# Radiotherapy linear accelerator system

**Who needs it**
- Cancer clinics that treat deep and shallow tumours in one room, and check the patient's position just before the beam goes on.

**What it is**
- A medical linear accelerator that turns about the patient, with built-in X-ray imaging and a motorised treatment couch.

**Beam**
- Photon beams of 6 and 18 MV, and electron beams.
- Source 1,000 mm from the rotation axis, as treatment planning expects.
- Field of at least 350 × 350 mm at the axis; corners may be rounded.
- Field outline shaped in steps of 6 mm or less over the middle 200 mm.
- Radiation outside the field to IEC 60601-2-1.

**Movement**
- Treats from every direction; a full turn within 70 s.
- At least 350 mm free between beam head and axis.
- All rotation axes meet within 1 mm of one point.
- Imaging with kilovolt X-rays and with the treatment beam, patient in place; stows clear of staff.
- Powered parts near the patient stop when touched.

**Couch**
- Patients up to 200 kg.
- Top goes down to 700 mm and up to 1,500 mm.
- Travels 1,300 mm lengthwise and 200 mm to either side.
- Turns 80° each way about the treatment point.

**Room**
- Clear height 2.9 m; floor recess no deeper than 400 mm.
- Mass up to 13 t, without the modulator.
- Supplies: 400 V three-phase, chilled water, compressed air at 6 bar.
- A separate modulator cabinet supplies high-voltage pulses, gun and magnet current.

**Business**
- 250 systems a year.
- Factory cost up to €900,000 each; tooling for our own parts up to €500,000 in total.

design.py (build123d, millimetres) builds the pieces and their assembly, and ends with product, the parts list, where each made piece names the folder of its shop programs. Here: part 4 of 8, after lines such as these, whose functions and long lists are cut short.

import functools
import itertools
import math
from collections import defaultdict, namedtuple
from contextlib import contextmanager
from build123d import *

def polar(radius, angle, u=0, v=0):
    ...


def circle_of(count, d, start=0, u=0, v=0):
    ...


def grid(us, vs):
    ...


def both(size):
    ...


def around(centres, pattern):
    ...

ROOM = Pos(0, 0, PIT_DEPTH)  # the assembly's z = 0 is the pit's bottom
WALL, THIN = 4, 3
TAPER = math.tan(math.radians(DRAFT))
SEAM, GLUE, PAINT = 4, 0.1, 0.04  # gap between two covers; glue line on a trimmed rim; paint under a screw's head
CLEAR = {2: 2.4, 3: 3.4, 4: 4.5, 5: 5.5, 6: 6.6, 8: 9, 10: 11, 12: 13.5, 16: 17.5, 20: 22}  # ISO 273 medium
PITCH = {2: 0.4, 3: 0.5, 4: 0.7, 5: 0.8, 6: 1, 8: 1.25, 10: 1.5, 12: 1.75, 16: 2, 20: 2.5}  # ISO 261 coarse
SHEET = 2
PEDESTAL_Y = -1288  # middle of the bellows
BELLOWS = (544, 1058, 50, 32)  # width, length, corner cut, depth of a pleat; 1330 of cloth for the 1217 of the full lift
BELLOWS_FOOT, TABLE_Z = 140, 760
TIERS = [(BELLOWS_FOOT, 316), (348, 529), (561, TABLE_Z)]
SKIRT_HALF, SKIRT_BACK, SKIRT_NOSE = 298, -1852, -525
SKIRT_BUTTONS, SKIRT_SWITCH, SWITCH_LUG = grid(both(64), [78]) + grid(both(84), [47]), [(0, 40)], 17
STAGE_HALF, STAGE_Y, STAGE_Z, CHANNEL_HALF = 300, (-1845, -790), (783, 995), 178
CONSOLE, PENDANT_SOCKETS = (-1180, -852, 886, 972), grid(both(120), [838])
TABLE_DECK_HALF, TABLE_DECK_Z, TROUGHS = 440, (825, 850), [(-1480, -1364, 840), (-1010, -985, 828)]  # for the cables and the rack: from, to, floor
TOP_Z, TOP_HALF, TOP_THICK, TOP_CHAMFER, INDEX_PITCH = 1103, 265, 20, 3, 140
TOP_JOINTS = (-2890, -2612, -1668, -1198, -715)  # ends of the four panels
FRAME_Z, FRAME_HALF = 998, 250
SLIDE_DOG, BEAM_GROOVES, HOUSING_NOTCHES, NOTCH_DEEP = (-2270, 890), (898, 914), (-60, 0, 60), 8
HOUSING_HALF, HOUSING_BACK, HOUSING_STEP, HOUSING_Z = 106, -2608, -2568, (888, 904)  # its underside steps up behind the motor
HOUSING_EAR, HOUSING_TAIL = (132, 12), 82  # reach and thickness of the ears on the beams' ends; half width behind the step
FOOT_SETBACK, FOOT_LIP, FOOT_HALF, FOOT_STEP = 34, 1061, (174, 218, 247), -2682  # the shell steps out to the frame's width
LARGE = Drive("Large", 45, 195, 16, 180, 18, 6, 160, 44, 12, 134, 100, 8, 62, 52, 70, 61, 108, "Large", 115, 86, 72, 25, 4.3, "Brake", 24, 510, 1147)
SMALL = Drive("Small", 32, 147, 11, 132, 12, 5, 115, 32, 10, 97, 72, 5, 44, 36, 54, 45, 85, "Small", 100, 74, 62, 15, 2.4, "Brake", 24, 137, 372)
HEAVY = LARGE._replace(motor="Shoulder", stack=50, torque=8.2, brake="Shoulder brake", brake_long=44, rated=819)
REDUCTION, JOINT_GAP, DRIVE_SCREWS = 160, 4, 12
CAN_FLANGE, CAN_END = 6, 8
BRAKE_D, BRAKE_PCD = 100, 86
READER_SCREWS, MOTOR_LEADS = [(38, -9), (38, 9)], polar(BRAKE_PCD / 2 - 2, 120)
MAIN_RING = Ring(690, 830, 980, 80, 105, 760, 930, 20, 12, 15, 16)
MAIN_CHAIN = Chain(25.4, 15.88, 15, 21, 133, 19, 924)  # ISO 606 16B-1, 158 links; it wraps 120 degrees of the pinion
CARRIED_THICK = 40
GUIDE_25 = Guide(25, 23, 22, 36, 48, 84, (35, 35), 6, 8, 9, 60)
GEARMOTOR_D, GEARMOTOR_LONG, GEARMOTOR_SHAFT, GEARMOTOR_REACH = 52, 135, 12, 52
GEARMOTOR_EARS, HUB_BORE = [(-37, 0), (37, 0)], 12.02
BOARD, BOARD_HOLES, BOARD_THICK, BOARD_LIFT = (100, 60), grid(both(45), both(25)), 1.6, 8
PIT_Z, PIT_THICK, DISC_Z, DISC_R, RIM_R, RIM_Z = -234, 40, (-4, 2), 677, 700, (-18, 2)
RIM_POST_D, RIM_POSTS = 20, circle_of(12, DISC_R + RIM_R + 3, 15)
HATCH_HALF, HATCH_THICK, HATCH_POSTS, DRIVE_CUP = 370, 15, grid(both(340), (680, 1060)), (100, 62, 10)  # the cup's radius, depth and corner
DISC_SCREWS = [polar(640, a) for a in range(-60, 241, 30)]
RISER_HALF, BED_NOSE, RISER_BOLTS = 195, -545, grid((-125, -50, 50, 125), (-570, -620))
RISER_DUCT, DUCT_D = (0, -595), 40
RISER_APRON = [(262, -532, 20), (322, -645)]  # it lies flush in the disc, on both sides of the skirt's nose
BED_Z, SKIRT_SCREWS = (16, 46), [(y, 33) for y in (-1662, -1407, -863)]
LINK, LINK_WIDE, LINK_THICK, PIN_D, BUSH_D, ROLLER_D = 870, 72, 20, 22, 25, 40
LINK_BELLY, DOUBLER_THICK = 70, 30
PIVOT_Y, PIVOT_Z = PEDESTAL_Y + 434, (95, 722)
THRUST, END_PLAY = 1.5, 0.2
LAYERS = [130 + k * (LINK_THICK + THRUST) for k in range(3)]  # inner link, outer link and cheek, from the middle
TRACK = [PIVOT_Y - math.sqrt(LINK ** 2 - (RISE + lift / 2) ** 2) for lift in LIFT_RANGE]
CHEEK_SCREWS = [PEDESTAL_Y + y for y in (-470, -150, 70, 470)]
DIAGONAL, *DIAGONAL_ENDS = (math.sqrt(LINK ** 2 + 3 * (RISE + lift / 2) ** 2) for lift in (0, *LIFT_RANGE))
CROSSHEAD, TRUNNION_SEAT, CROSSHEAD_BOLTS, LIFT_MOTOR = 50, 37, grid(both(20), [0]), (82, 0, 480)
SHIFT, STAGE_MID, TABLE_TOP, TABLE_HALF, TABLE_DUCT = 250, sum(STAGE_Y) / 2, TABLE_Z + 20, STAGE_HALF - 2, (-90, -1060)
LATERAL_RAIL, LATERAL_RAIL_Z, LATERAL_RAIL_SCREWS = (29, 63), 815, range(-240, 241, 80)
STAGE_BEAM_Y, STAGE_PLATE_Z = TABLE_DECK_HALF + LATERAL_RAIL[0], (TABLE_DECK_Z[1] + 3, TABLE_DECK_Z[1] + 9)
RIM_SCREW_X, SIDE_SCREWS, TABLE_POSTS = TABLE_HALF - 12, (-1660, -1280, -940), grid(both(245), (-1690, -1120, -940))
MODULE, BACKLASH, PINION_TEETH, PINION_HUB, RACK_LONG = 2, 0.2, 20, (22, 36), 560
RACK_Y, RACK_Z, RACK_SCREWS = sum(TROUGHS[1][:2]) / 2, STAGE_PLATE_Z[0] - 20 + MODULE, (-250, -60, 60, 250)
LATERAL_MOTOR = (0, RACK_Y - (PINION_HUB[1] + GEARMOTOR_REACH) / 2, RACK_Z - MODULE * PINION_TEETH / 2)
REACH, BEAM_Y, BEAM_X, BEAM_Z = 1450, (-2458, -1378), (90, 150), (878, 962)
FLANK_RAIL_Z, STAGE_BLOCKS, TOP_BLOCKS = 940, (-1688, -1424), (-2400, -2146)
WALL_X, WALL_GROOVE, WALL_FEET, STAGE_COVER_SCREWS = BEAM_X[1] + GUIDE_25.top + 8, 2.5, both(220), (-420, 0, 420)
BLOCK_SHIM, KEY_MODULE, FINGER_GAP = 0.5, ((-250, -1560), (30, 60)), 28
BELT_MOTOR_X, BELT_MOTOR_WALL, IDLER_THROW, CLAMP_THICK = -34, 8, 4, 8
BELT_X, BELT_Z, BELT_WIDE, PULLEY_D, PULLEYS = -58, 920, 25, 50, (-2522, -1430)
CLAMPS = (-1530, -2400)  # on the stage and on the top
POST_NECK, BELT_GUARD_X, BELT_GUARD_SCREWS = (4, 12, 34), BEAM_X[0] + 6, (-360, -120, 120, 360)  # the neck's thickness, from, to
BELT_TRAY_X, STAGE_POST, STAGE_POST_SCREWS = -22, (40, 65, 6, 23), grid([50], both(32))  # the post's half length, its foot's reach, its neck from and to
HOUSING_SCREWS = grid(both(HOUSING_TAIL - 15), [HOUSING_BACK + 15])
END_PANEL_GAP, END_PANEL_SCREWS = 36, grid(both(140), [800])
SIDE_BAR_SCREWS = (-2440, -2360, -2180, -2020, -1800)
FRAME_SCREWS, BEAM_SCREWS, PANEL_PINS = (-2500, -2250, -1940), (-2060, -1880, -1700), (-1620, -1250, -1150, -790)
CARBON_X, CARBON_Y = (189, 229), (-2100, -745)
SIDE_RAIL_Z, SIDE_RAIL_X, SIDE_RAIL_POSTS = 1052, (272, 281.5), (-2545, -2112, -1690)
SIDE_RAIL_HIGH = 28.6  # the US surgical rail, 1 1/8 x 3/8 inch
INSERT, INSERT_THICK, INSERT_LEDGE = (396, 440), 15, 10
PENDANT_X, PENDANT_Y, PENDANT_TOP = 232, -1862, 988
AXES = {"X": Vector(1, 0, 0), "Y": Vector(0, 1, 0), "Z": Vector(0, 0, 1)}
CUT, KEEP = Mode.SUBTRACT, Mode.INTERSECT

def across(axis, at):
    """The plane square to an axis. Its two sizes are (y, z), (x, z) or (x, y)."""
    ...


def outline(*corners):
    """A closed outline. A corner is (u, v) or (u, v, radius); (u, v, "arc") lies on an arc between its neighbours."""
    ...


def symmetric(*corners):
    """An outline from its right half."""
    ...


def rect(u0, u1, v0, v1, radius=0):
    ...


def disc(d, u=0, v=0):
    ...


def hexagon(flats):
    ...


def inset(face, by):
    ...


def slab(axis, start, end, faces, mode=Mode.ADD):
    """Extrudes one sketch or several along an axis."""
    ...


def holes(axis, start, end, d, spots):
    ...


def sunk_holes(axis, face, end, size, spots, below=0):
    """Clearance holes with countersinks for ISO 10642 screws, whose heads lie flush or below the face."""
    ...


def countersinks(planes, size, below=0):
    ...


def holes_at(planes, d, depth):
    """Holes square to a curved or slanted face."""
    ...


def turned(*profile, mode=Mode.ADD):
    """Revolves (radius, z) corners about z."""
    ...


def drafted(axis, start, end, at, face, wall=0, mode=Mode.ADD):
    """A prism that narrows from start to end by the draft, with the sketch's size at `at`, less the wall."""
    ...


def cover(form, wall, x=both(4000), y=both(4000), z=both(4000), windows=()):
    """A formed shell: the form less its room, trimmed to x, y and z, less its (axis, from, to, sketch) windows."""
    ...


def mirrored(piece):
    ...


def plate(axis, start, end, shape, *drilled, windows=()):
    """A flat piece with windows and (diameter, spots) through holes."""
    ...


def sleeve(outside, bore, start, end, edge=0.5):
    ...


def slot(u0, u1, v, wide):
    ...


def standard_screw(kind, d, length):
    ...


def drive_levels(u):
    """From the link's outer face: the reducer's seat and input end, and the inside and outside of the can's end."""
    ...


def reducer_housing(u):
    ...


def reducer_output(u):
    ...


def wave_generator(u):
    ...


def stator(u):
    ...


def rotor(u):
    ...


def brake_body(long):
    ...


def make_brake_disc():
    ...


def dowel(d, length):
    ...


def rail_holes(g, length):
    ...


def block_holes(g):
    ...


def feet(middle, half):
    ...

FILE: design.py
def make_rim_post():
    with BuildPart() as post:
        slab("Z", PIT_Z - PIT_THICK, RIM_Z[0], disc(RIM_POST_D))
        holes("Z", RIM_Z[0], RIM_Z[0] - 18, 6, [(0, 0)])
    return post.part


def make_floor_rim():
    with BuildPart() as rim:
        add(sleeve(2 * RIM_R, 2 * DISC_R + 6, *RIM_Z, 0))
        sunk_holes("Z", RIM_Z[1], RIM_Z[0], 6, RIM_POSTS)
    return rim.part


def make_drive_hatch():
    top = RIM_Z[0] + HATCH_THICK
    with BuildPart() as hatch:
        add(plate("Z", RIM_Z[0], top, rect(*both(HATCH_HALF), 500, MAIN_CHAIN.centres + 170, 20), windows=[disc(2 * RIM_R + 2)]))
        sunk_holes("Z", top, RIM_Z[0], 6, HATCH_POSTS)
    return hatch.part


def make_drive_cup():
    r, deep, corner = DRIVE_CUP
    with BuildPart() as cup:
        turned((0, -SHEET), (r + SHEET, -SHEET, corner + SHEET), (r + SHEET, deep), (r, deep), (r, 0, corner), (0, 0))
    return cup.part


def make_turntable_wheel():
    r = MAIN_RING
    bolts = circle_of(r.count, r.inner_pcd, r.start)
    return plate("Z", DISC_Z[0] - CARRIED_THICK, DISC_Z[0], disc(2 * DISC_R - 6), (640, [(0, 0)]), (50, bolts + circle_of(2, r.inner_pcd)),
                 (170, [polar(525, a) for a in range(-45, 226, 30)]), (6, DISC_SCREWS), (20, RISER_BOLTS), windows=[rect(*both(DUCT_D / 2), RISER_DUCT[1] - DUCT_D / 2, 0, 15)])


def make_wheel_doubler():
    """Under the riser, it carries the couch's moment in to the ring."""
    top = DISC_Z[0] - CARRIED_THICK
    with BuildPart() as doubler:
        add(sleeve(2 * DISC_R - 24, MAIN_RING.race, top - 50, top, 0))
        slab("Z", top - 50, top, rect(-250, 250, -DISC_R, 0), KEEP)
    return doubler.part


def make_bed_doubler():
    """The right one; turned over it is the left. The two fill the bed's neck, and the cables pass between them."""
    heads = [(x, y) for x, y in RISER_BOLTS[1::2] if x > 0]
    return plate("Z", *both(DOUBLER_THICK / 2), rect(DUCT_D / 2, LAYERS[2], PIVOT_Y + 44, RISER_DUCT[1] + 5), (36, heads))


def disc_ticks():
    """Angle and length of each line of the turntable's scale."""
    return [(a, 26 if a % 10 == 0 else 14) for a in range(-10, 191, 2)]


def make_turntable_disc():
    with BuildPart() as lid:
        add(plate("Z", *DISC_Z, disc(2 * DISC_R), windows=[inset(symmetric(*RISER_APRON), -3), rect(-300, 300, -800, RISER_APRON[1][1])]))
        sunk_holes("Z", DISC_Z[1], DISC_Z[0], 6, DISC_SCREWS)
    return lid.part


def make_riser():
    with BuildPart() as riser:
        add(plate("Z", DISC_Z[0], BED_Z[0], symmetric(*RISER_APRON) & disc(2 * DISC_R), (CLEAR[20], RISER_BOLTS), (DUCT_D, [RISER_DUCT])))
        slab("Z", DISC_Z[1], BED_Z[0], riser_steps(), CUT)
    return riser.part


def riser_steps():
    return [rect(*sorted((side * RISER_HALF, side * 315)), -665, -500) for side in both(1)]


def make_couch_bed():
    edge = SKIRT_HALF - WALL
    with BuildPart() as bed:
        slab("Z", *BED_Z, [rect(-200, 200, PEDESTAL_Y - 520, BED_NOSE, 20), *(rect(-edge, edge, y - 25, y + 25) for y, _ in SKIRT_SCREWS),
                           *(rect(-255, 255, y - 25, y + 25) for _, y in frame_spots()[:2])])
        holes("Z", *BED_Z, CLEAR[20], RISER_BOLTS)
        holes("Z", *BED_Z, DUCT_D, [RISER_DUCT])
        holes_at(skirt_seats(), 5, 16 + WALL)
    return bed.part


def scissor_cheek(shape, pivot_z):
    """A cheek with the scissor's fixed pivot and its roller track."""
    return plate("X", 0, LINK_THICK, shape, (BUSH_D, [(PIVOT_Y, pivot_z)]), windows=[slot(TRACK[0] - 0.3, TRACK[1] + 0.3, pivot_z, ROLLER_D + 0.3)])


def make_bed_cheek():
    low, high, back = BED_Z[1], BELLOWS_FOOT - 3, PEDESTAL_Y - 505
    notch = [(PEDESTAL_Y + 50, high), (PEDESTAL_Y + 20, high - 26, 20), (PEDESTAL_Y - 20, high - 26, 20), (PEDESTAL_Y - 50, high)]  # clears the middle pin
    return scissor_cheek(outline((back, low), (-560, low), (-560, 66), (-760, 92), (-775, high), *notch, (back, high)), PIVOT_Z[0])


def make_table_cheek():
    low = PIVOT_Z[1] - 42
    shape = Pos(PEDESTAL_Y, 0) * symmetric((22, low + 23, 20), (50, low), (486, low), (486, TABLE_Z))  # the notch clears the middle pin
    with BuildPart() as cheek:
        add(scissor_cheek(shape, PIVOT_Z[1]))
        holes("Z", TABLE_Z, TABLE_Z - 22, 10, grid([LINK_THICK / 2], CHEEK_SCREWS))
    return cheek.part


def make_scissor_link():
    """Deepest at the middle pin, where the couch's overhang bends it."""
    r = LINK_WIDE / 2
    shape = outline((0, -r), (-r, 0, "arc"), (0, r), (LINK / 2, LINK_BELLY, 600), (LINK, r), (LINK + r, 0, "arc"), (LINK, -r))
    return plate("Z", 0, LINK_THICK, shape, (BUSH_D, [(0, 0), (LINK / 2, 0), (LINK, 0)]))


def make_link_bush():
    r, top = BUSH_D / 2 + 0.03, LINK_THICK + THRUST - END_PLAY
    with BuildPart() as bush:
        turned((PIN_D / 2, 0), (r - 0.5, 0), (r, 1), (r, LINK_THICK), (17, LINK_THICK), (17, top), (PIN_D / 2, top))
    return bush.part


def headed_pin(length):
    r = PIN_D / 2 - 0.03
    with BuildPart() as pin:
        turned((0, -5), (17, -5), (17, 0), (r, 0), (r, length - 1), (r - 1, length), (0, length))
        holes("Z", length, length - 22, 8, [(0, 0)])
    return pin.part


PIN_END, CROSSING = LAYERS[2] + LINK_THICK + THRUST, LAYERS[2] - LAYERS[0]


def make_scissor_shaft():
    return headed_pin(2 * PIN_END)


def make_scissor_pin():
    return headed_pin(CROSSING)


def make_pin_cap():
    return sleeve(34, CLEAR[8], 0, 4, 0)


def make_scissor_roller():
    """Its flange runs on the outside of the cheek."""
    bore, r, low, top = PIN_D / 2, ROLLER_D / 2, LINK_THICK + END_PLAY, LINK_THICK + THRUST - END_PLAY
    with BuildPart() as roller:
        turned((bore + 0.5, 0), (r - 0.5, 0), (r, 0.5), (r, low), (r + 4, low), (r + 4, top), (bore + 0.5, top), (bore, top - 0.5), (bore, 0.5))
    return roller.part


def make_inner_tube():
    return sleeve(51, 26, *both(LAYERS[0]), 0)


def make_outer_tube():
    return sleeve(51, 26, *both(LAYERS[1]), 0)


def make_crosshead():
    half, side = LAYERS[0] - 0.5, both(CROSSHEAD / 2)
    with BuildPart() as head:
        slab("X", -half, half, rect(*side, *side))
        holes("Z", *side, CLEAR[10], CROSSHEAD_BOLTS)
        for end in both(1):
            holes("X", end * half, end * (half - TRUNNION_SEAT), PIN_D, [(0, 0)])
            holes("X", end * half, end * (half - TRUNNION_SEAT - 22), 10, [(0, 0)])
    return head.part


def make_trunnion():
    r, length = PIN_D / 2 - 0.03, PIN_END - LAYERS[0] + TRUNNION_SEAT + 0.5
    with BuildPart() as pin:
        turned((CLEAR[10] / 2, -5), (17, -5), (17, 0), (r, 0), (r, length - 1), (r - 1, length), (CLEAR[10] / 2, length))
    return pin.part


def make_lift_cylinder():
    foot, (x, _, end) = CROSSHEAD / 2, LIFT_MOTOR
    with BuildPart() as case:
        slab("Z", foot, 815, rect(-42, 42, -42, 42, 12))
        slab("Z", foot, 110, rect(-42, x + 39, -42, 42, 12))
        slab("Z", 110, end, rect(x - 39, x + 39, -39, 39, 14))
        holes("Z", 155, 815, 50.1, [(0, 0)])
        holes("Z", foot, foot + 28, 10, CROSSHEAD_BOLTS)
    return case.part


def make_lift_rod():
    end = DIAGONAL - CROSSHEAD / 2
    with BuildPart() as rod:
        slab("Z", end - 690, end, disc(50))
        slab("Z", end - 30, end, rect(-34, 34, -26, 26, 8))
        holes("Z", end, end - 28, 10, CROSSHEAD_BOLTS)
    return rod.part


def pleat(depth):
    x, y, corner = BELLOWS[0] / 2 - depth, BELLOWS[1] / 2 - depth, BELLOWS[2] - depth / 4
    return Pos(0, PEDESTAL_Y) * symmetric((x - corner, -y), (x, corner - y), (x, y - corner), (x - corner, y))


def make_bellows():
    deep, folds = BELLOWS[3], []
    for (low, high), following in zip(TIERS, TIERS[1:] + [None]):
        folds += [(low + (high - low) * k / 8, deep * (k % 2)) for k in range(9)]
        if following:
            folds += [(high + (following[0] - high) * k / 6, deep * (k % 2)) for k in range(1, 6)]
    with BuildPart() as bellows:
        loft([Plane.XY.offset(z) * pleat(depth) for z, depth in folds], ruled=True)
        loft([Plane.XY.offset(z) * pleat(depth + 3) for z, depth in folds], ruled=True, mode=CUT)
    return bellows.part


def cheek_spots():
    return grid(both(LAYERS[2] + LINK_THICK / 2), CHEEK_SCREWS)


def make_bellows_frame():
    return plate("Z", BELLOWS_FOOT - 3, BELLOWS_FOOT, pleat(-2), (CLEAR[5], frame_spots()), windows=[rect(-215, 215, PEDESTAL_Y - 495, PEDESTAL_Y + 495, 10)])


def frame_spots():
    return grid(both(232), (-1560, -1000))


def make_bellows_post():
    with BuildPart() as post:
        slab("Z", BED_Z[1], BELLOWS_FOOT - 3, disc(20))
        holes("Z", BELLOWS_FOOT - 3, BELLOWS_FOOT - 19, 5, [(0, 0)])
    return post.part


@functools.cache
def skirt_form(wall):
    plan = symmetric((SKIRT_HALF, SKIRT_BACK, 55), (SKIRT_HALF, -735, 80), (222, SKIRT_NOSE, 30))
    side = outline((SKIRT_BACK - 50, -30), (SKIRT_NOSE + 50, -30), (SKIRT_NOSE + 50, 72), (-715, 105, 200), (SKIRT_BACK - 50, 105))
    with BuildPart() as form:
        drafted("Z", 0, 200, BED_Z[1], plan, wall)
        slab("X", -400, 400, inset(side, wall), KEEP)
        fillet([e for e in form.edges() if e.bounding_box().min.Z > 60 and (abs((e @ 0.5).X) > 1 or not -800 < (e @ 0.5).Y < -600)], 8 - wall)
        drafted("Z", 80, 190, 160, rect(-283, 283, PEDESTAL_Y - 546, PEDESTAL_Y + 541, 45), wall)
        fillet(form.edges(Select.NEW), 3 + wall)
    return form.part


def skirt_seats():
    return [Plane((side * (SKIRT_HALF + (BED_Z[1] - z) * TAPER), y, z), z_dir=(side, 0, TAPER)) for side in both(1) for y, z in SKIRT_SCREWS]


def button_seats(spots):
    return [Plane((x, SKIRT_BACK + (z - BED_Z[1]) * TAPER, z), x_dir=(0, TAPER, 1), z_dir=(0, -1, TAPER)) for x, z in spots]


def make_skirt():
    with BuildPart() as skirt:
        add(cover(skirt_form, WALL, z=(12, 160)))
        holes_at(skirt_seats(), CLEAR[5], 10)
        holes_at(button_seats(SKIRT_BUTTONS + SKIRT_SWITCH), 16.2, 10)
        holes_at([seat.location * Pos(SWITCH_LUG, 0) for seat in button_seats(SKIRT_SWITCH)], 3.1, 10)
    return skirt.part

def rim_spots(ys):
    return grid(both(RIM_SCREW_X), ys)


TABLE_BEAMS, BRACKET_FEET = [STAGE_MID + y for y in both(TABLE_DECK_HALF - 10)], grid(both(46), [LATERAL_MOTOR[1] + 6])


def make_lift_table():
    with BuildPart() as table:
        add(plate("Z", TABLE_Z, TABLE_TOP, rect(*both(TABLE_HALF), STAGE_Y[0] + 2, PEDESTAL_Y + 535, 50), (40, [TABLE_DUCT]), (6, TABLE_POSTS)))
        sunk_holes("Z", TABLE_TOP, TABLE_Z, 10, cheek_spots())
        sunk_holes("Z", TABLE_Z, TABLE_TOP, 8, rim_spots([*TABLE_BEAMS, *SIDE_SCREWS]))
        sunk_holes("Z", TABLE_Z, TABLE_TOP, 6, BRACKET_FEET)
    return table.part


def make_table_beam():
    back = TABLE_DECK_HALF - 20
    with BuildPart() as beam:
        slab("X", *both(TABLE_HALF), rect(back, TABLE_DECK_HALF, TABLE_TOP, TABLE_DECK_Z[1]))
        sunk_holes("Y", back, TABLE_DECK_HALF, 8, grid(LATERAL_RAIL_SCREWS, [LATERAL_RAIL_Z]))
        holes("Z", TABLE_TOP, TABLE_TOP + 22, 8, rim_spots([back + 10]))
    return beam.part


TABLE_DECK_Y = [STAGE_MID + y for y in both(TABLE_DECK_HALF - 20.5)]


def troughs():
    return [rect(y0, y1, floor, 900) for y0, y1, floor in TROUGHS]


def make_table_side():
    with BuildPart() as side:
        add(plate("X", -10, 10, rect(*TABLE_DECK_Y, TABLE_TOP, TABLE_DECK_Z[1]), windows=troughs()))
        holes("Z", TABLE_TOP, TABLE_TOP + 22, 8, grid([0], SIDE_SCREWS))
    return side.part


def deck_windows():
    """Over the lateral motor, and for the cables. The stage hides both in every position."""
    return [rect(-30, 30, LATERAL_MOTOR[1] - GEARMOTOR_LONG - 10, TROUGHS[1][1] + 8, 8), rect(-45, 15, TROUGHS[0][1] - 36, TROUGHS[0][1] - 2, 8)]


def make_table_deck():
    low, high = TABLE_DECK_Z
    with BuildPart() as deck:
        add(plate("Z", low, high, rect(*both(RIM_SCREW_X - 10.5), *TABLE_DECK_Y), windows=deck_windows()))
        slab("X", *both(TABLE_HALF), troughs(), CUT)
        sunk_holes("Z", high, low, 6, TABLE_POSTS)
    return deck.part


def make_motor_bracket():
    _, y, z = LATERAL_MOTOR
    with BuildPart() as bracket:
        add(plate("Y", y, y + 12, rect(-56, 56, TABLE_TOP, TABLE_DECK_Z[0] - 0.5), (CLEAR[5], around([(0, z)], GEARMOTOR_EARS)),
                  windows=[rect(-8, 8, z - 8, 900, 6)]))
        holes("Z", TABLE_TOP, TABLE_TOP + 16, 6, BRACKET_FEET)
    return bracket.part


def slider_section(play=0):
    """The telescopic rail's inner member with its two rows of balls."""
    return (rect(-play, 18 + play, *both(14.5 + play)) + [disc(10 + 2 * play, 10, v) for v in both(17)]).face()


def make_lateral_slider():
    with BuildPart() as slider:
        slab("X", *both(TABLE_HALF), slider_section())
        holes("Y", 0, 18, 8, grid(LATERAL_RAIL_SCREWS, [0]))
    return slider.part


def make_lateral_rail():
    thick, high = LATERAL_RAIL
    with BuildPart() as rail:
        add(plate("X", *both(TABLE_HALF), rect(2, thick, *both(high / 2), 3), windows=[slider_section(0.05), rect(0, thick - 8, -18, 18)]))
        sunk_holes("Y", thick - 8, thick, 8, grid(LATERAL_RAIL_SCREWS, [0]))
    return rail.part


def gear_outline(teeth):
    pitch_r = MODULE * teeth / 2
    base, root, tip = pitch_r * math.cos(math.radians(20)), pitch_r - 1.25 * MODULE, pitch_r + MODULE
    unrolled = lambda r: math.tan(math.acos(base / r)) - math.acos(base / r)
    half = lambda r: math.degrees((math.pi * MODULE / 2 - BACKLASH) / 2 / pitch_r + unrolled(pitch_r) - unrolled(max(r, base)))
    corners = []
    for a in (360 * k / teeth for k in range(teeth)):
        corners += [polar(root, a - half(root)), polar(base, a - half(base)), (*polar(pitch_r, a - half(pitch_r)), "arc"), polar(tip, a - half(tip)),
                    polar(tip, a + half(tip)), (*polar(pitch_r, a + half(pitch_r)), "arc"), polar(base, a + half(base)), polar(root, a + half(root))]
    return outline(*corners)


def make_lateral_pinion():
    with BuildPart() as pinion:
        slab("Z", *PINION_HUB, disc(28))
        slab("Z", PINION_HUB[1], GEARMOTOR_REACH, gear_outline(PINION_TEETH))
        holes("Z", PINION_HUB[0], GEARMOTOR_REACH, HUB_BORE, [(0, 0)])
        holes("X", 14, 0, 5, [(0, 29)])
    return pinion.part


def make_lateral_rack():
    """Pitch line on y = 0, teeth toward +y, a gap in the middle."""
    step, lean = math.pi * MODULE, math.tan(math.radians(20))
    gap = symmetric((step / 4 - 1.25 * MODULE * lean, -1.25 * MODULE), (step / 4 + 1.1 * MODULE * lean, 1.1 * MODULE))
    count = int(RACK_LONG / 2 / step)
    with BuildPart() as rack:
        slab("Z", -20, 0, rect(*both(RACK_LONG / 2), MODULE - 20, MODULE))
        slab("Z", -20, 0, [Pos(k * step, 0) * gap for k in range(-count, count + 1)], CUT)
        holes("Y", MODULE - 20, MODULE - 9, 5, grid(RACK_SCREWS, [-10]))
    return rack.part


STAGE_BOARD, STAGE_DUCT = Pos(250, -1560, STAGE_PLATE_Z[1]) * Rot(0, 0, -90), (-5, 75, -1480, -1425)
CLAMP_SCREWS = grid(both(19), [0])


def make_stage_beam():
    low = STAGE_PLATE_Z[0]
    with BuildPart() as beam:
        add(plate("Y", STAGE_BEAM_Y, STAGE_BEAM_Y + 20, rect(-280, 280, STAGE_Z[0], low), (8, grid(LATERAL_RAIL_SCREWS, [LATERAL_RAIL_Z])), (5, END_PANEL_SCREWS)))
        holes("Z", low, low - 30, 10, grid(both(WALL_X), [STAGE_BEAM_Y + 10]))
    return beam.part


def wall_spots(ys):
    return around([(0, STAGE_MID)], grid(both(WALL_X), ys))


def make_stage_plate():
    board = [tuple((STAGE_BOARD * Pos(*spot)).position)[:2] for spot in BOARD_HOLES]
    with BuildPart() as stage:
        add(plate("Z", *STAGE_PLATE_Z, Pos(0, STAGE_MID) * rect(*both(STAGE_HALF - WALL), *both(STAGE_BEAM_Y + 23), 20), (3, board), (4, feet(*KEY_MODULE)),
                  (CLEAR[5], grid(RACK_SCREWS, [RACK_Y])), (CLEAR[10], wall_spots(both(STAGE_BEAM_Y + 10))),
                  (5, around([(BELT_X, CLAMPS[0])], STAGE_POST_SCREWS)), windows=[rect(*STAGE_DUCT, 15)]))
        sunk_holes("Z", *STAGE_PLATE_Z, 6, wall_spots(WALL_FEET))
    return stage.part


def stage_roof(x):
    return STAGE_Z[1] - (x - CHANNEL_HALF) * TAPER


def stage_cover_seats(side=1, middle=STAGE_MID):
    return [Plane((side * WALL_X, middle + y, stage_roof(WALL_X)), z_dir=(side * TAPER, 0, 1)) for y in STAGE_COVER_SCREWS]


def make_stage_wall():
    """The right one; turned end for end it is the left. The carriages bear on the flanks of its groove."""
    low, top, end, (inner, outer) = STAGE_PLATE_Z[1], stage_roof(WALL_X + 10) - WALL, STAGE_BEAM_Y + 23, (WALL_X - 10, WALL_X + 10)
    blocks = [(sense * (y - STAGE_MID), FLANK_RAIL_Z) for y in STAGE_BLOCKS for sense in both(1)]
    with BuildPart() as wall:
        add(plate("X", inner, outer, symmetric((end, low), (end, low + 30), (end - 32, low + 30, 6), (end - 32, top, 6)),
                  (CLEAR[6], around(blocks, block_holes(GUIDE_25))), windows=[rect(-28, 28, low - 10, low + 16, 6)]))
        slab("Y", -end, end, rect(inner, inner + WALL_GROOVE, *(FLANK_RAIL_Z + z for z in both(GUIDE_25.block / 2 + 0.04))), CUT)
        holes("Z", low, low + 30, CLEAR[10], grid([WALL_X], both(STAGE_BEAM_Y + 10)))
        holes("Z", low, low + 16, 6, grid([WALL_X], WALL_FEET))
        holes_at(stage_cover_seats(middle=0), 5, 20 + WALL)
    return wall.part


def make_block_shim():
    """Its thickness is picked so that the carriages fill the room between the walls."""
    shape = rect(STAGE_BLOCKS[0] - 50, STAGE_BLOCKS[1] + 42, FLANK_RAIL_Z - 23.5, FLANK_RAIL_Z + 23.5, 2)
    return plate("X", *both(BLOCK_SHIM / 2), shape, (7, around(grid(STAGE_BLOCKS, [FLANK_RAIL_Z]), block_holes(GUIDE_25))))


BEAM_LONG, BEAM_MID = BEAM_Y[1] - BEAM_Y[0], sum(BEAM_Y) / 2
BEAM_END_SCREWS = grid(both(sum(BEAM_X) / 2), (BELT_Z - 1, BELT_Z + 19))


def make_slide_beam():
    """The right one; turned end for end it is the left."""
    x, half = sum(BEAM_X) / 2, BEAM_LONG / 2
    spots = [u for u, _ in rail_holes(GUIDE_25, BEAM_LONG)]
    with BuildPart() as beam:
        slab("Y", -half, half, beam_section())
        holes("X", BEAM_X[1], BEAM_X[1] - 17, 6, grid(spots, [FLANK_RAIL_Z]))
        holes("Z", BEAM_Z[1], BEAM_Z[1] - 17, 6, grid([x], spots))
        for face, deep in zip(BEAM_Z, (14, -14)):
            holes("Z", face, face + deep, 5, grid([BELT_GUARD_X], BELT_GUARD_SCREWS))
        for side in both(1):
            holes("Y", side * half, side * (half - 24), 8, BEAM_END_SCREWS[2:])
        holes("X", BEAM_X[0], BEAM_X[0] + 28, 10, grid(both(PULLEYS[1] - BEAM_MID), [BELT_Z + IDLER_THROW]))
        holes("X", BEAM_X[1], BEAM_X[1] - 14, 5, grid(both(SLIDE_DOG[0] - BEAM_MID), SLIDE_DOG[1:]))
    return beam.part


def make_slide_dog():
    return plate("X", -5, 5, Pos(*SLIDE_DOG) * outline((-16, -11), (20, -11), (20, 3), (9, 3, 2), (9, 22), (-16, 22)), (CLEAR[5], [SLIDE_DOG]))


def beam_section():
    """The flank rail lies between two lips, and two fine grooves run under it."""
    lips = [Pos(BEAM_X[1], FLANK_RAIL_Z + z) * rect(-1, 2, -2.5, 2.5) for z in both(GUIDE_25.wide / 2 + 2.6)]
    grooves = [Pos(BEAM_X[1], z) * outline((-1, 0), (1, -2), (1, 2)) for z in BEAM_GROOVES]
    return (rect(*BEAM_X, *BEAM_Z) + lips - grooves - rect(BEAM_X[0] + 8, BEAM_X[1] - 8, BELT_Z - 23, BELT_Z - 9)).face()


def housing_plan():
    reach, thick = HOUSING_EAR
    return symmetric((HOUSING_TAIL, HOUSING_BACK, 6), (HOUSING_TAIL, HOUSING_STEP, 10.5), (HOUSING_HALF, HOUSING_STEP, 6),
                     (HOUSING_HALF, BEAM_Y[0] - thick, 6.5), (reach, BEAM_Y[0] - thick), (reach, BEAM_Y[0]))


def housing_rooms():
    """Floor and outline of each pocket: for the motor's shaft, its ears and their screws, its cable, the motor, and the pulley with its belt."""
    y, face, wall = PULLEYS[0], BELT_MOTOR_X, BELT_MOTOR_X - BELT_MOTOR_WALL
    return [(BELT_Z - 20, rect(wall - 22, face + 22, y - 17, y + 17, 10.5)), (BELT_Z - 13, rect(face, face + 30, y - 57, y + 57, 10.5)),
            (BELT_Z - 13, rect(-76, wall, y - 57, y, 10.5)), (BELT_Z - 28, rect(58, 84, y, BEAM_Y[0] + 20, 10.5)),
            (BELT_Z - 28, rect(face, face + GEARMOTOR_LONG + 1, y - 37, y + 37, 10.5)), (BELT_Z - 29, rect(-90, wall, y - 31, BEAM_Y[0] + 20, 10.5))]


def housing_steps():
    """Level and outline of what is cut from its underside; a pad stays for the belt tray."""
    pad = rect(-150, BELT_TRAY_X - 4, BEAM_Y[0] - 26, BEAM_Y[0] + 30)
    notches = [Pos(x, HOUSING_BACK) * rect(-12, 12, -20, 20, 8.5) for x in HOUSING_NOTCHES]
    return [(HOUSING_Z[0], rect(-150, 150, HOUSING_BACK - 20, BEAM_Y[0] + 20) - pad), (HOUSING_Z[1], rect(-150, 150, HOUSING_BACK - 20, HOUSING_STEP)),
            *((HOUSING_Z[1] + NOTCH_DEEP, notch) for notch in notches)]


def make_belt_housing():
    low, top = BEAM_Z
    with BuildPart() as housing:
        slab("Z", low, top, housing_plan())
        for floor, room in housing_rooms():
            slab("Z", floor, top, room, CUT)
        for level, relief in housing_steps():
            slab("Z", low, level, relief, CUT)
        holes("Z", top, top - 14, 5, HOUSING_SCREWS)
        holes("Z", low, low + 14, 5, belt_tray_spots()[:1])
        holes("Y", BEAM_Y[0] - HOUSING_EAR[1], BEAM_Y[0], CLEAR[8], BEAM_END_SCREWS)
        ears = grid([PULLEYS[0] + u for u, _ in GEARMOTOR_EARS], [BELT_Z])
        holes("X", -HOUSING_HALF, BELT_MOTOR_X + 5, CLEAR[5], ears)
        holes("X", -HOUSING_HALF, BELT_X, 9.5, ears)
    return housing.part


def make_belt_guard():
    """It shuts the housing and the channel between the beams. The top's post runs in a slot too narrow for a finger."""
    half, tail = BEAM_X[0] + 14, HOUSING_TAIL - 2
    shape = symmetric((tail, HOUSING_BACK + 2, 4), (tail, HOUSING_STEP + 2, 10), (half, HOUSING_STEP + 2, 4), (half, BEAM_Y[1] - 1, 3))
    return plate("Z", BEAM_Z[1], BEAM_Z[1] + SHEET, shape, (CLEAR[5], belt_guard_spots()),
                 windows=[Rot(0, 0, 90) * slot(CLAMPS[1] - 24, BEAM_Y[1] + 10, -BELT_X, POST_NECK[0] + 2)])


def belt_guard_spots():
    return HOUSING_SCREWS + around([(0, BEAM_MID)], grid(both(BELT_GUARD_X), BELT_GUARD_SCREWS))


def belt_tray_spots():
    return [(BELT_X + 20, BEAM_Y[0] - 12), *((-BELT_GUARD_X, BEAM_MID + y) for y in BELT_GUARD_SCREWS)]


def make_belt_tray():
    """It shuts the belt in from below and from the cable's side. The stage's post runs in its slot"""
    left, wall, floor, top, tail = -BEAM_X[0] - 14, BELT_TRAY_X, BEAM_Z[0], BEAM_Z[1] - 4, BEAM_Y[0] - 22
    with BuildPart() as tray:
        slab("Y", BEAM_Y[0] + 1, BEAM_Y[1] - 1,
             outline((left, floor - SHEET), (wall, floor - SHEET, 2 * SHEET), (wall, top), (wall - SHEET, top), (wall - SHEET, floor, SHEET), (left, floor)))
        slab("Z", floor - SHEET, floor, rect(left, wall - 10, tail, BEAM_Y[0] + 1))
        slab("Z", floor - SHEET, floor, Rot(0, 0, 90) * slot(tail, CLAMPS[0] + STAGE_POST[0] + 4, -BELT_X, POST_NECK[0] + 2), CUT)
        holes("Z", floor - SHEET, floor, CLEAR[5], belt_tray_spots())
    return tray.part


def make_beam_end():
    """Stops the top's carriages at full reach, and the stage's when the top is drawn back."""
    return plate("Y", BEAM_Y[1], BEAM_Y[1] + 10, rect(*both(BEAM_X[1] + GUIDE_25.high), BEAM_Z[0], FRAME_Z - 8, 4), (CLEAR[8], BEAM_END_SCREWS))


def belt_wheel(bore):
    r, w = PULLEY_D / 2, BELT_WIDE / 2 + 1
    with BuildPart() as wheel:
        turned((bore / 2, -w - 1.5), (r + 3, -w - 1.5), (r + 3, -w), (r, -w), (r, w), (r + 3, w), (r + 3, w + 1.5), (bore / 2, w + 1.5))
    return wheel.part


def make_drive_pulley():
    with BuildPart() as pulley:
        add(belt_wheel(GEARMOTOR_SHAFT))
        holes("X", PULLEY_D / 2, 0, 5, [(0, 0)])
    return pulley.part


def make_idler_pulley():
    return belt_wheel(25.1)


def make_idler_hub():
    """Turned about its screw, it tensions the belt."""
    with BuildPart() as hub:
        turned((0, -32), (14, -32), (14, -15.1), (12.5, -15.1), (12.5, 15.1), (0, 15.1))
        slab("Z", 15.1, 21, hexagon(27))
        holes("Z", -32, 21, 10.5, [(0, IDLER_THROW)])
    return hub.part


def make_toothed_belt():
    return plate("X", *both(BELT_WIDE / 2), slot(*PULLEYS, BELT_Z, PULLEY_D + 5), windows=[slot(*PULLEYS, BELT_Z, PULLEY_D)])


def clamp_block(height, hole):
    return plate("Z", 0, height, rect(-25, 25, -20, 20), (hole, CLAMP_SCREWS))


def make_stage_belt_post():
    """Its foot reaches out from under the belt's tray."""
    (half, reach, low, high), neck, top = STAGE_POST, POST_NECK[0] / 2, BELT_Z - PULLEY_D / 2 - 2.5 - STAGE_PLATE_Z[1]
    with BuildPart() as post:
        add(Pos(0, 0, high) * plate("Z", 0, top - high, rect(-25, 25, -half, half), (5, CLAMP_SCREWS)))
        slab("Y", -half, half, outline((-neck, 0), (reach, 0), (reach, low), (neck, low), (neck, high), (-neck, high)))
        holes("Z", 0, low, CLEAR[5], STAGE_POST_SCREWS)
    return post.part


def make_top_belt_post():
    (thick, low, high), top = POST_NECK, FRAME_Z - BELT_Z - PULLEY_D / 2 - 2.5
    with BuildPart() as post:
        add(clamp_block(top, 5))
        slab("Y", -20, 20, [rect(thick / 2, 30, low, high), rect(-30, -thick / 2, low, high)], CUT)
    return post.part


def make_belt_clamp():
    return clamp_block(CLAMP_THICK, CLEAR[5])


@functools.cache
def stage_form(wall, side=1):
    with BuildPart() as form:
        drafted("X", side * (CHANNEL_HALF - 30), side * (STAGE_HALF - wall), side * CHANNEL_HALF, rect(*STAGE_Y, STAGE_Z[0] - 40, STAGE_Z[1]), wall)
        fillet([e for e in form.edges() if abs((e @ 0.5).X) > STAGE_HALF - 10 and abs((e % 0.5).Z) > 0.9], 45 - wall)
        fillet([e for e in form.edges() if (e @ 0.5).Z > STAGE_Z[1] - 15 and abs((e @ 0.5).X) > CHANNEL_HALF], 12 - wall)
    return form.part


def stage_windows(side=1):
    straddle = Pos(STAGE_MID, 0) * rect(*both(STAGE_BEAM_Y + 2), STAGE_Z[0] - 20, STAGE_PLATE_Z[0], 7)
    return [("X", side * 350, side * 250, window) for window in (rect(*CONSOLE, 8), straddle)]


def make_right_stage_cover():
    with BuildPart() as side:
        add(cover(stage_form, WALL, x=(CHANNEL_HALF, 400), z=(STAGE_Z[0], 1100), windows=stage_windows()))
        holes_at(stage_cover_seats(), CLEAR[5], 10)
        countersinks(stage_cover_seats(), 5)
    return side.part


def make_left_stage_cover():
    return mirrored(make_right_stage_cover())


def stage_end_panel(*drilled, windows=()):
    inner = STAGE_BEAM_Y + 20 + END_PANEL_GAP
    return plate("Y", inner, inner + THIN, rect(*both(CHANNEL_HALF - 2), STAGE_Z[0], BEAM_Z[0] - 6, 2), (CLEAR[5], END_PANEL_SCREWS), *drilled, windows=windows)


def make_stage_front_panel():
    return stage_end_panel()


def make_stage_rear_panel():
    """Between the slide beams it stays a finger's gap under the belt housing, which runs over it."""
    return stage_end_panel((16.2, PENDANT_SOCKETS), windows=[rect(*both(BEAM_X[0] + 5), BEAM_Z[0] - FINGER_GAP, 900, 8)])


def make_pendant_socket():
    with BuildPart() as socket:
        turned((0, -9), (8, -9), (8, 0), (13, 0), (13, 2), (9.5, 2), (9.5, 22, 3), (0, 22))
    return socket.part


def make_rub_strip():
    return plate("X", 0, SHEET, slot(-1786, CONSOLE[0] - 12, 894, 24))


STOP_SPOT, KEY_LEAD_Z = (CONSOLE[0] + 28, 946), 907
KEY_SHELF = Plane((STAGE_HALF - 22, CONSOLE[0] + 180, 908), x_dir=(0, 1, 0), z_dir=(1, 0, 2))


def make_right_console():
    y0, y1, z0, z1 = CONSOLE
    face = STAGE_HALF - WALL
    with BuildPart() as console:
        slab("X", face - 3, face, rect(y0 - 10, y1 + 10, z0 - 10, z1 + 7, 8))
        slab("X", face - 38, STAGE_HALF, inset(rect(*CONSOLE, 8), 0.5))
        slab("Y", y0 + 4, y1 - 4, outline((STAGE_HALF, 897), (face - 34, 916), (face - 34, z1 - 4), (STAGE_HALF, z1 - 4)), CUT)
        holes("X", face - 40, face - 30, 16.2, [STOP_SPOT])
        holes("X", face - 40, face - 10, 5, [(KEY_SHELF.origin.Y, KEY_LEAD_Z)])
    return console.part


def make_left_console():
    return mirrored(make_right_console())


def make_console_keypad():
    with BuildPart() as pad:
        slab("Z", 0, 1, rect(-125, 125, -5, 5))
        slab("Z", 1, 5, [rect(u - 9, u + 9, -7, 7, 2) for u in range(-112, 113, 32)])
    return pad.part


def make_stop_button():
    with BuildPart() as button:
        turned((0, -34), (8, -34), (8, 0), (11, 0), (11, 16), (17, 18), (17, 28, 6), (0, 30))
    return button.part


def make_push_button():
    with BuildPart() as button:
        turned((0, -28), (8, -28), (8, 0), (13, 0), (13, 4, 2), (0, 4))
    return button.part


def make_rotary_switch():
    with BuildPart() as switch:
        turned((0, -28), (8, -28), (8, 0), (22, 0), (22, 5, 2), (0, 5))
        slab("Z", 5, 18, slot(-17, 17, 0, 8))
        slab("Z", -3, 0, disc(3, SWITCH_LUG))
    return switch.part


def make_button_nut():
    return sleeve(20, 16, -5, 0, 0)


def pendant_outline():
    return symmetric((38, 0, 16), (36, -150, 60), (21, -205, 60), (19, -360, 10))


def pendant_keys():
    return grid((-20, 0, 20), range(-45, -146, -20)) + grid([0], range(-185, -266, -20))


def make_pendant_shell():
    with BuildPart() as shell:
        slab("Z", 3, 30, pendant_outline())
        fillet(shell.edges().group_by(Axis.Z)[-1], 6)
        slab("Z", 3, 27, inset(pendant_outline(), 3.5), CUT)
        slab("Z", 27, 30, [rect(u - 6.5, u + 6.5, v - 5, v + 5, 3) for u, v in pendant_keys()], CUT)
        slab("Z", 29, 30, rect(-26, 26, -32, -12, 3), CUT)
        holes("Y", -365, -350, 9, [(0, 15)])
    return shell.part


def make_pendant_back():
    with BuildPart() as back:
        slab("Z", 0, 3, pendant_outline())
        slab("Z", 3, 6, inset(pendant_outline(), 4.1) - inset(pendant_outline(), 6.3))
        slab("Y", -150, -142, symmetric((8, 0), (13, -9)))
    return back.part


def make_pendant_keypad():
    with BuildPart() as pad:
        slab("Z", 24, 27, inset(pendant_outline(), 6))
        slab("Z", 27, 32, [rect(u - 6, u + 6, v - 4.5, v + 4.5, 2.5) for u, v in pendant_keys()])
    return pad.part


def make_pendant_hook():
    with BuildPart() as hook:
        slab("Z", PENDANT_Y - STAGE_Y[0], -0.3, rect(-22, 22, -180, -142, 4))
        slab("Y", -150, -100, symmetric((8.3, 0), (13.5, -9.3)), CUT)
    return hook.part


FRAME_Y, DECK_Z = (TOP_JOINTS[1] + 2, TOP_JOINTS[2] + 8), (FRAME_Z + 10, TOP_Z - TOP_THICK)
CROSS_RAIL_SCREWS, FOOT_SCREWS = grid(both(170), [FRAME_Y[0] + 10]), grid(both(130), (1034, 1068))
CORNER_SCREWS = grid(both(FRAME_HALF - 10), (1020, 1052, 1072))


def make_top_floor():
    blocks = around(grid(both(sum(BEAM_X) / 2), TOP_BLOCKS), block_holes(GUIDE_25))
    with BuildPart() as floor:
        add(plate("Z", FRAME_Z, DECK_Z[0], rect(*both(FRAME_HALF), *FRAME_Y, 2), (CLEAR[6], blocks)))
        sunk_holes("Z", DECK_Z[0], FRAME_Z, 5, around([(BELT_X, CLAMPS[1])], CLAMP_SCREWS))
        sunk_holes("Z", FRAME_Z, DECK_Z[0], 6, CROSS_RAIL_SCREWS)
        sunk_holes("Z", FRAME_Z, DECK_Z[0], 8, grid(both(FRAME_HALF - 10), SIDE_BAR_SCREWS))
        sunk_holes("Z", FRAME_Z, DECK_Z[0], 6, grid(both(FRAME_HALF - 10), FRAME_SCREWS), below=2)
        sunk_holes("Z", FRAME_Z, DECK_Z[0], 10, grid(both(sum(CARBON_X) / 2), BEAM_SCREWS))
    return floor.part


def side_rail_spots():
    return around(grid(SIDE_RAIL_POSTS, [SIDE_RAIL_Z]), [(-13, 0), (13, 0)])


def make_top_side_bar():
    with BuildPart() as bar:
        add(plate("X", 0, 20, rect(FRAME_Y[0] + 20, FRAME_Y[1], *DECK_Z), (8, side_rail_spots())))
        holes("Y", FRAME_Y[0] + 20, FRAME_Y[0] + 40, 6, [(10, z) for _, z in CORNER_SCREWS[:3]])
        holes("Z", *DECK_Z, CLEAR[6], grid([10], FRAME_SCREWS))
        holes("Z", DECK_Z[0], DECK_Z[0] + 22, 8, grid([10], SIDE_BAR_SCREWS))
    return bar.part


def make_rear_cross_rail():
    with BuildPart() as bar:
        add(plate("Y", FRAME_Y[0], FRAME_Y[0] + 20, rect(*both(FRAME_HALF), *DECK_Z), (CLEAR[6], FOOT_SCREWS)))
        sunk_holes("Y", FRAME_Y[0], FRAME_Y[0] + 20, 6, CORNER_SCREWS)
        holes("Z", DECK_Z[0], DECK_Z[0] + 18, 6, CROSS_RAIL_SCREWS)
    return bar.part


def front_rail_spots():
    return grid(both(sum(CARBON_X) / 2), (1028, 1062))


def make_front_cross_rail():
    return plate("Y", CARBON_Y[1], CARBON_Y[1] + 20, rect(*both(FRAME_HALF), *DECK_Z), (CLEAR[6], front_rail_spots()))


def make_carbon_beam():
    with BuildPart() as beam:
        slab("Y", *CARBON_Y, rect(-20, 20, *DECK_Z, 4))
        holes("Z", DECK_Z[0], DECK_Z[0] + 30, 10, grid([0], BEAM_SCREWS))
        holes("Z", DECK_Z[1], DECK_Z[1] - 12, 8, grid([0], PANEL_PINS))
        holes("Y", CARBON_Y[1], CARBON_Y[1] - 16, 6, grid([0], (1028, 1062)))
    return beam.part


def make_panel_pin():
    return plate("Z", 0, 20, disc(8))


def top_panel(index, shape=None):
    """A panel with its index notches, which are 140 apart along the whole top."""
    y0, y1 = TOP_JOINTS[index] + 1, TOP_JOINTS[index + 1] - 1
    notches = [y for y in range(-2777, 0, INDEX_PITCH) if y0 + 20 < y < y1 - 20 and y > TOP_JOINTS[1] - 80]
    with BuildPart() as panel:
        slab("Z", DECK_Z[1], TOP_Z, shape or rect(*both(TOP_HALF), y0, y1, 4))
        holes("Z", DECK_Z[1], TOP_Z, 28, grid(both(TOP_HALF + 2), notches))
        chamfer(panel.edges().group_by(Axis.Z)[-1], TOP_CHAMFER)
    return panel.part


def make_foot_panel():
    return top_panel(0, symmetric((222, TOP_JOINTS[0], 30), (TOP_HALF, -2700, 200), (TOP_HALF, TOP_JOINTS[1] - 1, 4)))


def make_fixed_panel():
    with BuildPart() as panel:
        add(top_panel(1))
        holes("Z", DECK_Z[1], DECK_Z[1] + 16, 6, grid(both(FRAME_HALF - 10), FRAME_SCREWS))
    return panel.part


def insert_outline(by=0):
    return inset(rect(*both(INSERT[0] / 2), *both(INSERT[1] / 2), 25), by)


def panel_middle(index):
    return Pos(0, (TOP_JOINTS[index] + TOP_JOINTS[index + 1]) / 2)


def make_carbon_insert():
    return plate("Z", TOP_Z - INSERT_THICK, TOP_Z, insert_outline(0.3))


def loose_panel(index, pins):
    """A frame round a carbon sandwich, through which the beam passes."""
    with BuildPart() as panel:
        add(top_panel(index))
        holes("Z", DECK_Z[1], DECK_Z[1] + 11, 8.3, grid(both(sum(CARBON_X) / 2), pins))
        slab("Z", TOP_Z - INSERT_THICK, TOP_Z, panel_middle(index) * insert_outline(), CUT)
        slab("Z", DECK_Z[1], TOP_Z, panel_middle(index) * insert_outline(INSERT_LEDGE), CUT)
    return panel.part


def make_middle_panel():
    return loose_panel(2, PANEL_PINS[:2])


def make_head_panel():
    return loose_panel(3, PANEL_PINS[2:])


@functools.cache
def foot_form(wall):
    back = TOP_JOINTS[0]
    side = outline((back + FOOT_SETBACK - 8, 1110), (back + FOOT_SETBACK + 6, FOOT_LIP, 16), (back + 135, FRAME_Z + 2, 160), (FRAME_Y[0] + 30, FRAME_Z + 2), (FRAME_Y[0] + 30, 1110))
    tip, waist, root = FOOT_HALF
    plan = symmetric((tip, back - 40), (waist, FOOT_STEP - 60, 200), (waist, FOOT_STEP - 4, 8), (root, FOOT_STEP + 4, 14), (root, FRAME_Y[0] + 20))
    with BuildPart() as form:
        drafted("Z", 1095, 950, DECK_Z[1], plan, wall)
        tool = slab("X", -300, 300, inset(side, wall), KEEP)
        fillet([e for e in form.edges() if tool.shell().distance_to(e @ 0.5) < 0.01 and abs((e @ 0.5).X) > 1], 9 - wall)
    return form.part


def make_foot_shell():
    return cover(foot_form, WALL, y=(-3000, FRAME_Y[0] - 1), z=(900, DECK_Z[1] - GLUE))


def make_foot_bracket():
    root, top = FRAME_Y[0], DECK_Z[1]
    with BuildPart() as bracket:
        slab("X", -7.5, 7.5, outline((root, top - 64), (root, top), (root - 225, top), (root - 225, top - 12), (root - 90, top - 64)))
        holes("Y", root, root - 20, 6, [(0, z) for _, z in FOOT_SCREWS[:2]])
    return bracket.part


def make_side_rail():
    """The right one; turned over about its length it is the left."""
    with BuildPart() as rail:
        slab("X", *SIDE_RAIL_X, rect(*FRAME_Y, *both(SIDE_RAIL_HIGH / 2), 8))
        sunk_holes("X", SIDE_RAIL_X[1], SIDE_RAIL_X[0], 8, [(y, 0) for y, _ in side_rail_spots()])
    return rail.part


def make_side_rail_post():
    return plate("X", 0, SIDE_RAIL_X[0] - FRAME_HALF, rect(-25, 25, -10, 10), (CLEAR[8], [(-13, 0), (13, 0)]))


# ======== The list of pieces, and where each copy goes
PIECES, BUILDERS, LEADS, PLACES, BODIES = {}, {}, {}, defaultdict(list), defaultdict(list, stand=[])
JOINS, JOINTS, LOOPS, COUPLES, FOLLOWERS, DRIVES, TOOLS, CABLES, ORDER = [], [], [], [], [], [], [], [], [[]]
HERE, COLUMN_WINDOW = Location(), [(180, 1490, 1250), (900, 1490, 1250)]
X, Y, Z = AXES.values()
STEEL, STRONG, ALU, SHEET_ALU, STAINLESS = "mild steel S235", "structural steel S355", "aluminium 6061-T6", "aluminium 5052-H32", "stainless steel 304"
BLUE, ARM_GREY, DARK, NAVY, CREAM = "#93a2b1 paint", "#66707e paint", "#4a4d52 paint", "#323c4c paint", "#d2d0c0 paint"
PRIMER, BLACK, WHITE = "#5d6166 paint", "#18181a paint", "#d9d9d6 paint"


def folder(name):
    return name.lower().replace(" ", "_")


def made(material, finish, *names):
    for name in names:
        PIECES[name] = {"folder": folder(name), "material": material, "finish": finish}


def bought(name, what, material, finish, grams, threads=(), builder=None, **more):
    PIECES[name] = {"bought": what, "material": material, "finish": finish, "grams": grams, **({"threads": threads} if threads else {}), **more}
    if builder:
        BUILDERS[name] = functools.partial(*builder)


def tapped(axis, start, end, d, spots, male=False, pitch=None):
    return [{"male": male, "d": d, "pitch": pitch or PITCH[d], "from": across(axis, start).from_local_coords(s),
             "to": across(axis, end).from_local_coords(s)} for s in spots]


def tungsten(name, what, threads=(), builder=None):
    """Heavy alloy comes sintered, eroded and ground from a tungsten works. At 6 MV each 29 of it pass a tenth."""
    builder = builder or (globals()["make_" + folder(name)],)
    grams = round(0.018 * builder[0](*builder[1:]).volume)
    bought(name, f"{what}, tungsten heavy alloy ASTM B777 class 3", "tungsten alloy", "grey steel", grams, threads, builder)


def copies(name):
    shape = (BUILDERS.get(name) or globals()["make_" + folder(name)])()
    return [Part(shape.wrapped.Moved((ROOM * place).wrapped)) for place in PLACES[name]]


def point(frame, *local):
    return (frame * Pos(*local)).position


def way_of(frame, local=Z):
    return Vector(*(round(v, 9) for v in point(frame, *local) - frame.position))


def on(frame, x, y, z, way=None):
    """A cable's point, and its heading there, from those in a frame."""
    return (*point(frame, x, y, z), *([way_of(frame, way)] if way else []))


def step(names, way, travel):
    """Without a way, travel is a path of several moves."""
    ORDER[-1].append({"put": names, "path": travel} if way is None else {"put": names, "from": way, "travel": travel})


def put(name, places, body, way=None, travel=100, **joined):
    """Places one copy or a list of them, as a step of the order if they come from a way; joined: kind=copy."""
    names = []
    for place in places if isinstance(places, list) else [places]:
        PLACES[name].append(place)
        names.append(f"{name}-{len(PLACES[name])}")
    BODIES[body] += names
    for kind, others in joined.items():
        JOINS.extend([copy, other, kind] for copy in names for other in (others if isinstance(others, list) else [others]))
    if way is not None:
        step(names, way, travel)
    return names if isinstance(places, list) else names[0]


@contextmanager
def aside(name, way, travel):
    """What is put within is built as a group, and then comes in as one."""
    ORDER.append([])
    yield
    steps = ORDER.pop()
    ORDER[-1].append({"group": name, "steps": steps})
    step(["@" + name], way, travel)


def seats(facing, at, spots, frame=HERE):
    """Places on a face that looks along "+X", "-Z" and so on."""
    way = AXES[facing[1]] * (1 if facing[0] == "+" else -1)
    return [frame * Plane(across(facing[1], at).from_local_coords(s), z_dir=way).location for s in spots]

def screws(kind, d, length, places, body, finish=None, via=(), free=20):
    """Grade 10.9, set with medium thread locker, the dome's too, but not those of other covers and of boards.
    via: the points by which a screw on the right is taken out of the machine; those on the left go the mirrored way."""
    name = f"{kind} screw M{d}x{length}"
    norm = {"Cap": "ISO4762", "Button": "ISO7380", "Countersunk": "ISO10642", "Set": "ISO4026"}[kind]
    PIECES.setdefault(name, {"bought": f"{norm} M{d}x{length}"}).update({"finish": finish} if finish else {})
    BUILDERS[name] = functools.partial(standard_screw, kind, d, length)
    by_way = defaultdict(list)
    for place in places:
        if via:
            stops = [place.position, point(place, 0, 0, length + free), *(Vector(math.copysign(x, place.position.X), y, z) for x, y, z in via)]
            step(put(name, [place], body), None, [b - a for a, b in zip(stops, stops[1:])])
        else:
            by_way[tuple(way_of(place))].append(place)
    for way, alike in by_way.items():
        put(name, alike, body, Vector(way), length + free)


def joint(name, kind, on, moves, at, axis, limits=None, **more):
    given = {word: value for word, value in {"range": limits, **more}.items() if value}
    JOINTS.append({"name": name, "type": kind, "on": on, "moves": moves, "at": point(ROOM, *at), "axis": axis, **given})


def tree_order(joints):
    """From the stand outward."""
    parent = {j["moves"]: j["on"] for j in joints}
    depth = lambda body: body in parent and 1 + depth(parent[body])
    return sorted(joints, key=lambda j: depth(j["moves"]))


def drive(name, by, rated, peak, speed, brake=True):
    DRIVES.append({"joint": name, "by": by, "rated": rated, "peak": peak, "speed": speed, "brake": brake})


def list_spacer(name, outside, bore, length, material="aluminium"):
    grams = round((outside ** 2 - bore ** 2) * length * (0.0021 if material == "aluminium" else 0.0009), 1)
    bought(name, f"spacer sleeve {outside} x {bore} x {length}", material, material, grams, builder=(sleeve, outside, bore, 0, length, 0))


def list_units():
    for u, grams, rating in ((LARGE, (6800, 2000, 860), "high-torque series, 523 N m at 2000 rpm, 819 N m mean at most"), (SMALL, (3060, 900, 400), "137 N m")):
        end = drive_levels(u)[1]
        what = f"strain wave reducer, hollow unit size {u.size}, ratio {REDUCTION}, {rating}, sealed, with crossed roller bearing"
        bought(f"{u.name} reducer housing", what, "alloy steel", "grey steel", grams[0], builder=(reducer_housing, u))
        bought(f"{u.name} reducer output", what, "bearing steel", "bright steel", grams[1],
               tapped("Z", JOINT_GAP, JOINT_GAP - 2 * u.out_screw - 2, u.out_screw, circle_of(DRIVE_SCREWS, u.out_pcd)), (reducer_output, u))
        bought(f"{u.name} wave generator", what, "alloy steel", "bright steel", grams[2], tapped("Z", end, end + 6, 4, circle_of(6, u.end_pcd)), (wave_generator, u))
    for u, grams in ((HEAVY, (1600, 580)), (LARGE, (850, 290)), (SMALL, (430, 150))):
        what = f"frameless servo motor {u.stator} x {u.stack}, 48 V, {u.torque} N m, Hall sensors"
        bought(f"{u.motor} stator", what, "electrical steel and copper", "copper", grams[0], builder=(stator, u))
        bought(f"{u.motor} rotor", what, "steel and magnets", "blackened steel", grams[1], builder=(rotor, u))
        made(ALU, "aluminium", f"{u.motor} motor can")
        made("steel C45", "bright steel", f"{u.motor} rotor shaft")
    for u, rating, grams in ((HEAVY, "12 N m, 24 V 25 W", 1700), (LARGE, "5 N m, 24 V 12 W", 850)):
        what = f"spring-applied hollow-shaft brake {rating}, with its own friction flange"
        bought(u.brake, what, "steel", "blackened steel", grams, tapped("Z", -u.brake_long, 8 - u.brake_long, 3, READER_SCREWS), (brake_body, u.brake_long))
        bought(u.brake + " disc", what, "steel", "grey steel", 110, builder=(make_brake_disc,))
    what = "absolute multi-turn magnetic ring encoder 64 with two-channel reader, 5 V"
    bought("Encoder ring", what, "steel", "bright steel", 90)
    bought("Encoder reader", what, "plastic", "black plastic", 12)
    made(STRONG, "oiled steel", "Main sprocket", "Main pinion")
    made(STEEL, PRIMER, "Ring spacer")
    made(STEEL, "zinc steel", "Pinion spacer", "Drive mount", "Drive pillar")
    what = "planetary gear motor 52 mm, 48 V 90 W, 12 N m, 45 rpm, with brake and encoder"
    bought("Gearmotor", what, "steel", "blackened steel", 1350, tapped("Z", 0, -10, 5, GEARMOTOR_EARS))
    bought("Gearmotor shaft", what, "steel", "bright steel", 70)
    made("FR4", "green", "Driver board")
    bought("Board spacer", "spacer sleeve 6 x 3.2 x 8", "nylon", "white plastic", 0.2)
    what = "emergency stop button 16 mm, two NC contacts, 24 V 3 A"
    bought("Stop button", what, "plastic", "#d0201a plastic", 25, tapped("Z", 0, -14, 16, [(0, 0)], True, 1))
    bought("Button nut", "knurled ring nut M16 x 1", "plastic", "black plastic", 2, tapped("Z", 0, -5, 16, [(0, 0)], pitch=1))


def fit_joint_drive(name, u, frame, body, moved, follows=None, clock=0):
    """Reducer, motor, brake and encoder behind the floor whose outer face is the frame's z = 0. Gives stator and rotor.
    Stator, rotor, brake hub and encoder ring are bonded with retaining compound; the drive is changed as one unit."""
    seat, end, _, back = drive_levels(u)
    behind, spinning = way_of(frame, -Z), name + " rotor"
    with aside(name + " drive", behind, 200):
        unit = [put(f"{u.name} reducer housing", frame, body), put(f"{u.name} reducer output", frame * Rot(0, 0, clock), moved), put(f"{u.name} wave generator", frame, spinning)]
        step(unit, behind, 100)
        shaft = put(f"{u.motor} rotor shaft", frame, spinning, behind)
        screws("Cap", 4, u.stack + 10, seats("-Z", end - u.stack - 5, circle_of(3, u.end_pcd), frame), spinning)
        magnets = put(f"{u.motor} rotor", frame, spinning, behind, glue=shaft)
        with aside(name + " motor", behind, 160):
            can = put(f"{u.motor} motor can", frame, body, behind)
            winding = put(f"{u.motor} stator", frame, body, -behind, 120, glue=can)
        at = frame * Pos(0, 0, back)
        step([put(u.brake + " disc", at, spinning, glue=shaft), put(u.brake, at, body)], behind, 60)
        screws("Cap", 5, u.brake_long + 6, seats("-Z", -u.brake_long, circle_of(3, BRAKE_PCD, 60), at), body)
        at = at * Pos(0, 0, -u.brake_long)
        step([put("Encoder ring", at, spinning, glue=shaft), put("Encoder reader", at, body)], behind, 30)
        screws("Cap", 3, 16, seats("-Z", -10, READER_SCREWS, at), body)
    screws("Cap", u.screw, 25 if u is SMALL else 30, seats("-Z", seat - CAN_FLANGE, circle_of(u.count, u.pcd, 30), frame), body)
    LEADS[name] = on(frame, *MOTOR_LEADS, back - u.brake_long, Z)
    joint(spinning, "hinge", body, spinning, point(frame, 0, 0, seat), -behind)
    COUPLES.append({"follows": spinning, "drive": follows or name, "ratio": -REDUCTION, "between": [unit[2], unit[1]], "unit": True})
    return [winding, magnets]


def fit_dowels(d, length, places, body, tight_in):
    name = f"Dowel {d}x{length}"
    bought(name, f"hardened dowel pin {d} m6 x {length}", "hardened steel", "ground steel", round(0.0062 * d * d * length), builder=(dowel, d, length))
    put(name, places, body, way_of(places[0]), length + 40, press=tight_in)
